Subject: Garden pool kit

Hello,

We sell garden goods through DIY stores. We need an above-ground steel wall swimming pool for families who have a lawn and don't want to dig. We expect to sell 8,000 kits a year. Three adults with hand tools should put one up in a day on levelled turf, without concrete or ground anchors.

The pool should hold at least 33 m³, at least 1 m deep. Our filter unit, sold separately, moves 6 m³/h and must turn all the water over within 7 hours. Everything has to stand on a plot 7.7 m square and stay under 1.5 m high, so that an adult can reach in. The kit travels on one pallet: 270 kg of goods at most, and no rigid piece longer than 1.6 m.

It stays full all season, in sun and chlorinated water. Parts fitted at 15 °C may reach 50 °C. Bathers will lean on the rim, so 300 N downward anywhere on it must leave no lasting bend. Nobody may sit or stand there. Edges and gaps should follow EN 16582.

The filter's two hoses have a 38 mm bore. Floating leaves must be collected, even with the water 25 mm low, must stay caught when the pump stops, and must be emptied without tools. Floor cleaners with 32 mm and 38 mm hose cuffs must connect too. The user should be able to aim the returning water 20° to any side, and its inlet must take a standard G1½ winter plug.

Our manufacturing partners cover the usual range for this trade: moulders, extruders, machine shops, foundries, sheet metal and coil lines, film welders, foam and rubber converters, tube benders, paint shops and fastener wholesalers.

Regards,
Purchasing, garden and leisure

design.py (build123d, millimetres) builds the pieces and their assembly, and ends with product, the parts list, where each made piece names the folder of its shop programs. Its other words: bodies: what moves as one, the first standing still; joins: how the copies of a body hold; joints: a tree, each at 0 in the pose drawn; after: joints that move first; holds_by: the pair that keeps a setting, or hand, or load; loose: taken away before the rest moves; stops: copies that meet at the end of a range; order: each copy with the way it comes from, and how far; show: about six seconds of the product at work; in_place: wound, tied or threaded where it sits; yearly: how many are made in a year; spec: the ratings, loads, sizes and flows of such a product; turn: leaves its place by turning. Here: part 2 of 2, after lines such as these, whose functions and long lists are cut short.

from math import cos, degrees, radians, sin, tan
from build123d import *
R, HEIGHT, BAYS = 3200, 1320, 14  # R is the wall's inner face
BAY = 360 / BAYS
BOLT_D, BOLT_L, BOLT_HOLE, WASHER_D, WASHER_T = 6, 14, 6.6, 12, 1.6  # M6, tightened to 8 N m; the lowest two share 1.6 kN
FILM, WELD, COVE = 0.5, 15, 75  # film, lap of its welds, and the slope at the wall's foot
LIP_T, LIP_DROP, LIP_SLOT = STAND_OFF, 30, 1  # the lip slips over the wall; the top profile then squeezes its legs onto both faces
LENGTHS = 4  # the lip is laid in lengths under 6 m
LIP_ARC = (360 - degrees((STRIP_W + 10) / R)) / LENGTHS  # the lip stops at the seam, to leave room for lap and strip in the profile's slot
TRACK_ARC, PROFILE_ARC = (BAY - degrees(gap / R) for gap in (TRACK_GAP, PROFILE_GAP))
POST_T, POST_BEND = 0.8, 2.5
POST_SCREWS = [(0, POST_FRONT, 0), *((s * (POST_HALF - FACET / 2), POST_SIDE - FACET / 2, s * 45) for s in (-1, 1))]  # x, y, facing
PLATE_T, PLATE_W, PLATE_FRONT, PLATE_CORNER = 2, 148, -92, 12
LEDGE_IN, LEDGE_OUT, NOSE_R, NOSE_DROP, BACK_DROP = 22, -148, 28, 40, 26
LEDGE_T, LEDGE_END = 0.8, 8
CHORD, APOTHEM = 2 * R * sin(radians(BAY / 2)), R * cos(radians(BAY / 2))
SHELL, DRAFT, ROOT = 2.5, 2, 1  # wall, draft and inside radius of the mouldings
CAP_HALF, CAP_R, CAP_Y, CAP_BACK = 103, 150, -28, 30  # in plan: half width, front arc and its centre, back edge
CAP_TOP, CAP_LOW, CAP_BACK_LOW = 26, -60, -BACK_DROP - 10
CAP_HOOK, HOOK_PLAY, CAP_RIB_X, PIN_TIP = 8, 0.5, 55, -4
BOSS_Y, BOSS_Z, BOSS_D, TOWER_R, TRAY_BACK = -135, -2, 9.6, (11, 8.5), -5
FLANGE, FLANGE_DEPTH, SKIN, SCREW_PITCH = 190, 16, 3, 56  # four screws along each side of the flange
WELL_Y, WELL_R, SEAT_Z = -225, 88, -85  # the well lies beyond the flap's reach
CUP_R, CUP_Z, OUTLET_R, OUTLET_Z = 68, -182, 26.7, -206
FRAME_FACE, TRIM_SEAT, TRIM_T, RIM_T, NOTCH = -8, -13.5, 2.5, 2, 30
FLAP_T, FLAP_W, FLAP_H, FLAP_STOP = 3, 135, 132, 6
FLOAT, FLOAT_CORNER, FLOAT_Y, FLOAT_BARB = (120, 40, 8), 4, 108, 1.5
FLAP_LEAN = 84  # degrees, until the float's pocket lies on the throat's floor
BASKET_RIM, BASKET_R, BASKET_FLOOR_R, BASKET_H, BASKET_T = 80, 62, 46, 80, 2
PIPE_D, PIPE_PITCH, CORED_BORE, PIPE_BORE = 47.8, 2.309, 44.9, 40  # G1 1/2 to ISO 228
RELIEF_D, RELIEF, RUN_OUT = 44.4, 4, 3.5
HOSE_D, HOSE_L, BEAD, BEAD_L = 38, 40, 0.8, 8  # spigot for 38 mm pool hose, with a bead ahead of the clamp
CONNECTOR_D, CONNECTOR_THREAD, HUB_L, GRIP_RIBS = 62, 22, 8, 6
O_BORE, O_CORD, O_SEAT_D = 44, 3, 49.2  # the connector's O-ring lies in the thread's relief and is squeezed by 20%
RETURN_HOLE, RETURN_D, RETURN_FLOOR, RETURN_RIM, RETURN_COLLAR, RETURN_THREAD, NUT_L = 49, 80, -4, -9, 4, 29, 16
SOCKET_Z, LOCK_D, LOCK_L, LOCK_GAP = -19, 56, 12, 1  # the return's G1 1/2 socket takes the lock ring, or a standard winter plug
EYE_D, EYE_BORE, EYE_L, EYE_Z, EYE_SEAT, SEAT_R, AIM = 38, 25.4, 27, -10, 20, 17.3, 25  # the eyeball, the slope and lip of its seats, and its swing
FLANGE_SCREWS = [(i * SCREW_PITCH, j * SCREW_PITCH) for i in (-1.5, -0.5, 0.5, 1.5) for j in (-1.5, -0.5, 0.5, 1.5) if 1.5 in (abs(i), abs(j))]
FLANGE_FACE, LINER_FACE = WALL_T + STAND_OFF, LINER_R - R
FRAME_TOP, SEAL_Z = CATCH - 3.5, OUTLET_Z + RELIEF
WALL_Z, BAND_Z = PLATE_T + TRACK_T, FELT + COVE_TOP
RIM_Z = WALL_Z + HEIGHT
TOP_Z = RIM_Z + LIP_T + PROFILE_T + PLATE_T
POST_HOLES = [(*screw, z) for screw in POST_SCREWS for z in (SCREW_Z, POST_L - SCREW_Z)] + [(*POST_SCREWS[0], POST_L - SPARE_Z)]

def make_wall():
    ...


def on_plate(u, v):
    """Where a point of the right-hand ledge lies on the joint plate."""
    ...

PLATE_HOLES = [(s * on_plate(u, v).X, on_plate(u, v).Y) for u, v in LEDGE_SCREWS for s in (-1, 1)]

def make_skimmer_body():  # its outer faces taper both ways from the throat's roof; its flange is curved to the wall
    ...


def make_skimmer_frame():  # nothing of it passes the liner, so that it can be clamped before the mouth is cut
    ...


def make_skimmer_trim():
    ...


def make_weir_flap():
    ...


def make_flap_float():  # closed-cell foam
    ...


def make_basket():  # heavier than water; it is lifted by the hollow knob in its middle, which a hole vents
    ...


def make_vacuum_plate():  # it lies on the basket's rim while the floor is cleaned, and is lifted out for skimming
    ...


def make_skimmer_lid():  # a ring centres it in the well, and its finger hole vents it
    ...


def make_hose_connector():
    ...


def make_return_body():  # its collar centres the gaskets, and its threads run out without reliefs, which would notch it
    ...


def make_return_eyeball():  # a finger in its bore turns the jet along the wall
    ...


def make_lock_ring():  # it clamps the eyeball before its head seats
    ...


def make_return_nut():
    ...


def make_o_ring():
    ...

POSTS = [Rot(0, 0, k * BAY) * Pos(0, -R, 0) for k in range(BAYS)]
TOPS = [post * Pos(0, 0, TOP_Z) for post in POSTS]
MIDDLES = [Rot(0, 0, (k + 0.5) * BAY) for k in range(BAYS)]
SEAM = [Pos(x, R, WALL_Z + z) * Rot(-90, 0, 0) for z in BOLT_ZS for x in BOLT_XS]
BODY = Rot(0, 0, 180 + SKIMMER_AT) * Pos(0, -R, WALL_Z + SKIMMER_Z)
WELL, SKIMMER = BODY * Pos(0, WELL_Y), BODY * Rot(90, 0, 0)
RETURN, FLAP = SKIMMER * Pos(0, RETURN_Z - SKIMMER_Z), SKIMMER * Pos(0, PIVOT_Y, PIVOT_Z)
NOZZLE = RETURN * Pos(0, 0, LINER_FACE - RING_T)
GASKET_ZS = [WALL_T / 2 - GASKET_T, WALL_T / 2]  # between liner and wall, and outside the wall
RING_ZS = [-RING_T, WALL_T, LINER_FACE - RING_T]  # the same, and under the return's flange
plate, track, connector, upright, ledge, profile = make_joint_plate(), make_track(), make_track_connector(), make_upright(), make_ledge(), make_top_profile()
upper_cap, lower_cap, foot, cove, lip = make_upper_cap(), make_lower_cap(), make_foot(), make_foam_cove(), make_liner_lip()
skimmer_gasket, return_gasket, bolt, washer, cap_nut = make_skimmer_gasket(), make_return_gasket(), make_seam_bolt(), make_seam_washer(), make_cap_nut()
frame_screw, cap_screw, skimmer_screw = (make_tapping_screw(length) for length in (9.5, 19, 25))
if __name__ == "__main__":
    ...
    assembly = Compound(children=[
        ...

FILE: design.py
        *[Rot(0, 0, (k - LENGTHS / 2) * LIP_ARC - 90) * Pos(0, 0, RIM_Z + LIP_T) * lip for k in range(LENGTHS)],  # Liner lip
        Pos(0, 0, WALL_Z) * make_wall(),  # Wall-1
        *[at * Rot(0, 0, -90 - PROFILE_ARC / 2) * Pos(0, 0, TOP_Z - PLATE_T) * profile for at in MIDDLES],  # Top profile
        *[at * Pos(0, 0, PLATE_T) * upright for at in POSTS],  # Upright

        *[at * Location((x, y, PLATE_T + z), (0, 0, a)) * Rot(90, 0, 0) * Pos(0, 0, POST_T / 2) * frame_screw for at in POSTS for x, y, a, z in POST_HOLES[:-1]],  # Frame screw
        *[at * Pos(0, -APOTHEM, TOP_Z + LEDGE_T / 2) * ledge for at in MIDDLES],  # Ledge
        *[at * Pos(x, y, LEDGE_T) * frame_screw for at in TOPS for x, y in PLATE_HOLES],  # Frame screw
        *[at * upper_cap for at in TOPS],  # Upper cap
        *[at * Pos(0, 0, CAP_LOW) * lower_cap for at in TOPS],  # Lower cap
        *[at * Pos(0, BOSS_Y, BOSS_Z - SHELL) * Rot(180, 0, 0) * cap_screw for at in TOPS],  # Cap screw
        *[at * foot for at in POSTS],  # Foot
        BODY * make_skimmer_body(),  # Skimmer body-1
        *[SKIMMER * Pos(0, 0, z) * skimmer_gasket for z in GASKET_ZS],  # Skimmer gasket
        SKIMMER * make_skimmer_frame(),  # Skimmer frame-1
        *[SKIMMER * Pos(x, y, FRAME_FACE) * Rot(180, 0, 0) * skimmer_screw for x, y in FLANGE_SCREWS],  # Skimmer screw
        SKIMMER * Pos(0, 0, TRIM_SEAT - TRIM_T) * make_skimmer_trim(),  # Skimmer trim-1
        FLAP * make_weir_flap(),  # Weir flap-1
        FLAP * Pos(0, FLOAT_Y, FLAP_T / 2) * make_flap_float(),  # Flap float-1
        WELL * Pos(0, 0, SEAT_Z) * make_basket(),  # Basket-1
        WELL * Pos(0, 0, SEAT_Z + BASKET_T) * make_vacuum_plate(),  # Vacuum plate-1
        WELL * Pos(0, 0, FLANGE / 2) * make_skimmer_lid(),  # Skimmer lid-1
        WELL * Pos(0, 0, OUTLET_Z) * make_hose_connector(),  # Hose connector-1
        WELL * Pos(0, 0, OUTLET_Z + RELIEF / 2) * make_o_ring(),  # O-ring-1
        NOZZLE * make_return_body(),  # Return body-1
        NOZZLE * Pos(0, 0, EYE_Z) * make_return_eyeball(),  # Return eyeball-1
        NOZZLE * Pos(0, 0, SOCKET_Z - LOCK_GAP) * make_lock_ring(),  # Lock ring-1
        *[RETURN * Pos(0, 0, z) * return_gasket for z in RING_ZS],  # Return gasket
        RETURN * Pos(0, 0, FLANGE_FACE) * make_return_nut(),  # Return nut-1
    ])


def made(material, finish, *names, **more):
    return {name: {"folder": name.lower().replace(" ", "_"), "material": material, "finish": finish, **more} for name in names}


def bought(size, grade):
    return {"bought": size, "material": f"stainless steel {grade}", "finish": "stainless steel"}


def pipe(male, z0, z1, y=0):
    return [{"male": male, "d": PIPE_D, "pitch": PIPE_PITCH, "from": [0, y, z0], "to": [0, y, z1]}]


def copies(name, count=BAYS, first=1):
    return [f"{name}-{i}" for i in range(first, first + count)]


def point(place, *local):
    return list((place * Pos(*local)).position)


def way(place, *local):
    return list((place * Pos(*local)).position - place.position)


def put(names, direction=(0, 0, 1), travel=100):
    return {"put": names, "from": list(direction), "travel": travel}


STEEL = "galvanised steel DX51D"
WHITE, BLUE = "#f4f4f0 plastic", "#4f7fa8 plastic"
OUT, IN, DOWN = way(SKIMMER, 0, 0, 1), way(SKIMMER, 0, 0, -1), (0, 0, -1)
LID_LIFT, PLATE_LIFT, BASKET_LIFT = 400, 440, 350

product = {
    "name": "Round steel wall pool, 6.40 x 1.32 m",
    "yearly": 8000,
    "pieces": {
        **made(STEEL, "#dededa paint", "Wall"),
        **made(STEEL, "#f4f4f0 paint", "Upright", "Ledge"),
        **made(STEEL, "zinc steel", "Joint plate", "Seam bar", "Stud bar"),
        **made(STEEL, "zinc steel", "Track", flexible=True),  # its thin legs spring between the plate's folds
        **made("PVC", WHITE, "Top profile", flexible=True),
        **made("PP", WHITE, "Track connector", "Upper cap", "Lower cap", "Foot", "Weir flap"),  # UV-stabilised grade
        **made("fabric", BLUE, "Liner floor", "Liner side", "Liner lip", "Seam strip"),  # soft PVC without a weave: film cut by knife, and an extruded lip
        **made("felt", "grey felt", "Ground sheet"),  # polyester felt, which doesn't rot
        "Foam cove": {"bought": f"pool cove, self-adhesive PE foam profile {COVE} x {COVE}", "material": "foam", "finish": "white foam", "grams": 130},
        **made("foam", "white foam", "Flap float"),  # closed-cell PE
        **made("rubber EPDM", "black rubber", "Skimmer gasket", "Return gasket"),
        **made("ASA", WHITE, "Skimmer frame", "Skimmer trim", "Skimmer lid", "Basket", "Vacuum plate"),
        **made("PVC", WHITE, "Return eyeball"),
        **made("ASA", WHITE, "Skimmer body", threads=pipe(False, SEAL_Z, CUP_Z, WELL_Y)),
        **made("ASA", WHITE, "Hose connector", threads=pipe(True, RELIEF, CONNECTOR_THREAD)),
        **made("ASA", WHITE, "Return body", threads=pipe(True, RETURN_COLLAR, RETURN_THREAD) + pipe(False, SOCKET_Z, RETURN_FLOOR - RUN_OUT)),
        **made("PVC", WHITE, "Lock ring", threads=pipe(True, RELIEF, LOCK_L)),
        **made("ASA", WHITE, "Return nut", threads=pipe(False, 0, NUT_L)),
        "Frame screw": bought("TAPPING 4.8x9.5", 304),
        "Cap screw": bought("TAPPING 4.8x19", 304),
        "Skimmer screw": bought("TAPPING 4.8x25", 316),  # it stands in chlorinated water
        "Seam bolt": bought(f"STUD M{BOLT_D}x{BOLT_L}", 304), "Seam washer": bought("ISO7089 M6", 304), "Cap nut": bought("DIN1587 M6", 304),
        "O-ring": {"bought": f"ORING {O_BORE}x{O_CORD}", "material": "rubber EPDM", "finish": "black rubber"},
    },
    "bodies": {"pool": ["Wall-1"], "flap": ["Weir flap-1", "Flap float-1"], "lid": ["Skimmer lid-1"], "plate": ["Vacuum plate-1"], "basket": ["Basket-1"], "eyeball": ["Return eyeball-1"]},
    "joins": [  # the liner's welds are high-frequency laps
        *([panel, "Liner side-1", "weld"] for panel in ("Liner floor-1", *copies("Liner lip", LENGTHS))),
        *([cove, "Wall-1", "glue"] for cove in copies("Foam cove")),
        *([bolt, "Stud bar-1", "press"] for bolt in copies("Seam bolt", len(SEAM))),
        *([f"Track connector-{k + 1}", f"Track-{(k + i) % BAYS + 1}", "snap"] for k in range(BAYS) for i in (0, 1)),
        *([foot, post, "snap"] for foot, post in zip(copies("Foot"), copies("Upright"))),
        ["Skimmer trim-1", "Skimmer frame-1", "snap"], ["Flap float-1", "Weir flap-1", "snap"],
    ],
    "joints": [
        {"name": "weir", "type": "hinge", "on": "pool", "moves": "flap", "at": list(FLAP.position), "axis": way(FLAP, 1, 0, 0), "range": [0, FLAP_LEAN], "holds_by": "load"},
        {"name": "lid", "type": "slide", "on": "pool", "moves": "lid", "at": list(WELL.position), "axis": [0, 0, 1], "range": [0, LID_LIFT], "loose": True},
        {"name": "plate", "type": "slide", "on": "pool", "moves": "plate", "at": list(WELL.position), "axis": [0, 0, 1], "range": [0, PLATE_LIFT], "loose": True, "after": {"lid": LID_LIFT}},
        {"name": "basket", "type": "slide", "on": "pool", "moves": "basket", "at": list(WELL.position), "axis": [0, 0, 1], "range": [0, BASKET_LIFT], "loose": True,
         "after": {"lid": LID_LIFT, "plate": PLATE_LIFT, "weir": FLAP_LEAN}},  # it passes the flap even where that reaches furthest
        {"name": "aim", "type": "ball", "on": "pool", "moves": "eyeball", "at": point(NOZZLE, 0, 0, EYE_Z), "axis": IN, "range": [-AIM, AIM], "holds_by": ["Lock ring-1", "Return eyeball-1"]},
    ],
    "stops": [{"joint": "weir", "at": 0, "between": ["Weir flap-1", "Skimmer frame-1"]}, {"joint": "weir", "at": FLAP_LEAN, "between": ["Weir flap-1", "Skimmer body-1"]}],

    "order": [
        put(copies("Joint plate") + copies("Track connector")), put(copies("Track")),
        put(["Wall-1"]),  # it is unrolled into the track from its coil
        {"group": "studs", "steps": [put(["Stud bar-1"]), put(copies("Seam bolt", len(SEAM)), (0, -1, 0))]}, put(["@studs"], (0, -1, 0)),
        {"put": ["Seam bar-1"], "path": [[0, 20, 0], [0, 0, HEIGHT]]},
        put(copies("Seam washer", len(SEAM)), (0, 1, 0)), put(copies("Cap nut", len(SEAM)), (0, 1, 0)),
        {"put": ["Seam strip-1"], "in_place": "threaded"},  # it is hooked on the top nuts and folded over the wall
        put(["Ground sheet-1"], travel=TOP_Z + 100),
        *(put([cove], way(at * Rot(0, 0, BAY / 2), -1, 0, 1), 200) for cove, at in zip(copies("Foam cove"), MIDDLES)),
        put(["Skimmer gasket-1", "Return gasket-1"], IN),  # tape holds them on the wall until they are clamped
        {"group": "liner", "steps": [put([name]) for name in ("Liner floor-1", "Liner side-1", *copies("Liner lip", LENGTHS))]},
        put(["@liner"], travel=TOP_Z + 100),  # it goes in folded, and its lip is pushed on by hand
        put(copies("Top profile")[::2]), put(copies("Top profile")[1::2]),
        *(step for k, at in enumerate(POSTS) for step in (
            put([f"Upright-{k + 1}"]), put([f"Joint plate-{BAYS + k + 1}"]),
            *(put(copies("Frame screw", 2, 6 * k + 2 * i + 1), way(at * Rot(0, 0, a), 0, -1, 0), 30) for i, (_, _, a) in enumerate(POST_SCREWS)))),
        put(copies("Ledge")), put(copies("Frame screw", 4 * BAYS, 6 * BAYS + 1), travel=30),
        *({"put": [cap], "turn": {"at": point(at, 0, on_plate(CAP_HALF, LEDGE_IN - CAP_HOOK).Y, -BACK_DROP), "axis": way(at, -1, 0, 0), "angle": 25},
           "path": [way(at, 0, 1.5 * CAP_HOOK, 0), [0, 0, 100]]} for cap, at in zip(copies("Upper cap"), TOPS)),
        *({"put": [cap], "path": [[0, 0, -80], way(at, 0, -100, 0)]} for cap, at in zip(copies("Lower cap"), TOPS)),
        put(copies("Cap screw"), DOWN),
        *(put([foot], way(at, 0, -1, 0)) for foot, at in zip(copies("Foot"), POSTS)),
        # return and skimmer go in while the pool fills: when the water stands 40 below an opening of the wall, the liner is cut there
        put(["Return gasket-3"], IN), put(["Return body-1"], IN), put(["Return gasket-2", "Skimmer gasket-2"], OUT), put(["Return nut-1"], OUT),
        put(["Return eyeball-1"], IN), put(["Lock ring-1"], IN),
        {"group": "flap", "steps": [put(["Weir flap-1"]), put(["Flap float-1"], OUT)]},
        {"group": "outlet", "steps": [put(["Hose connector-1"]), put(["O-ring-1"])]},
        {"group": "skimmer", "steps": [put(["Skimmer body-1"]), put(["@outlet"], DOWN), put(["@flap"], IN)]}, put(["@skimmer"], OUT),
        put(["Skimmer frame-1"], IN), put(copies("Skimmer screw", len(FLANGE_SCREWS)), IN), put(["Skimmer trim-1"], IN),
        put(["Basket-1"], travel=BASKET_LIFT), put(["Vacuum plate-1"], travel=PLATE_LIFT), put(["Skimmer lid-1"]),
    ],
    "spec": {
        "size": [None, None, TOP_Z + CAP_TOP], "grams": 240000, "mates": [["Return body-1", "G1 1/2"]],
        "loads": [{"in": "Wall-1", "bar": 0.115},  # at the foot, under 1.17 m of water; it falls to nothing at the water line
                  {"on": "Ledge-1", "newtons": 300, "way": list(DOWN)}],  # a bather who leans on it; nobody may sit or stand there
        "flows": [{"of": "water", "bar": 0.03, "in": point(SKIMMER, 0, 0, -WELL_Y / 2), "out": point(WELL, 0, 0, OUTLET_Z - HOSE_L), "open": {"weir": FLAP_LEAN}, "bore": 25},
                  {"of": "water", "bar": 0.5, "in": point(NOZZLE, 0, 0, RETURN_THREAD + HOSE_L / 2), "out": point(NOZZLE, 0, 0, EYE_Z), "bore": 25}],
    },
    "show": [{"move": {"weir": 80, "aim.tilt": AIM}, "seconds": 1.2}, {"move": {"lid": LID_LIFT}, "seconds": 0.8}, {"move": {"plate": PLATE_LIFT}, "seconds": 0.8},
             {"move": {"basket": BASKET_LIFT}, "seconds": 0.8}, {"move": {"basket": 0}, "seconds": 0.8}, {"move": {"plate": 0}, "seconds": 0.7},
             {"move": {"lid": 0}, "seconds": 0.7}, {"move": {"weir": 0}, "seconds": 0.8}],
}
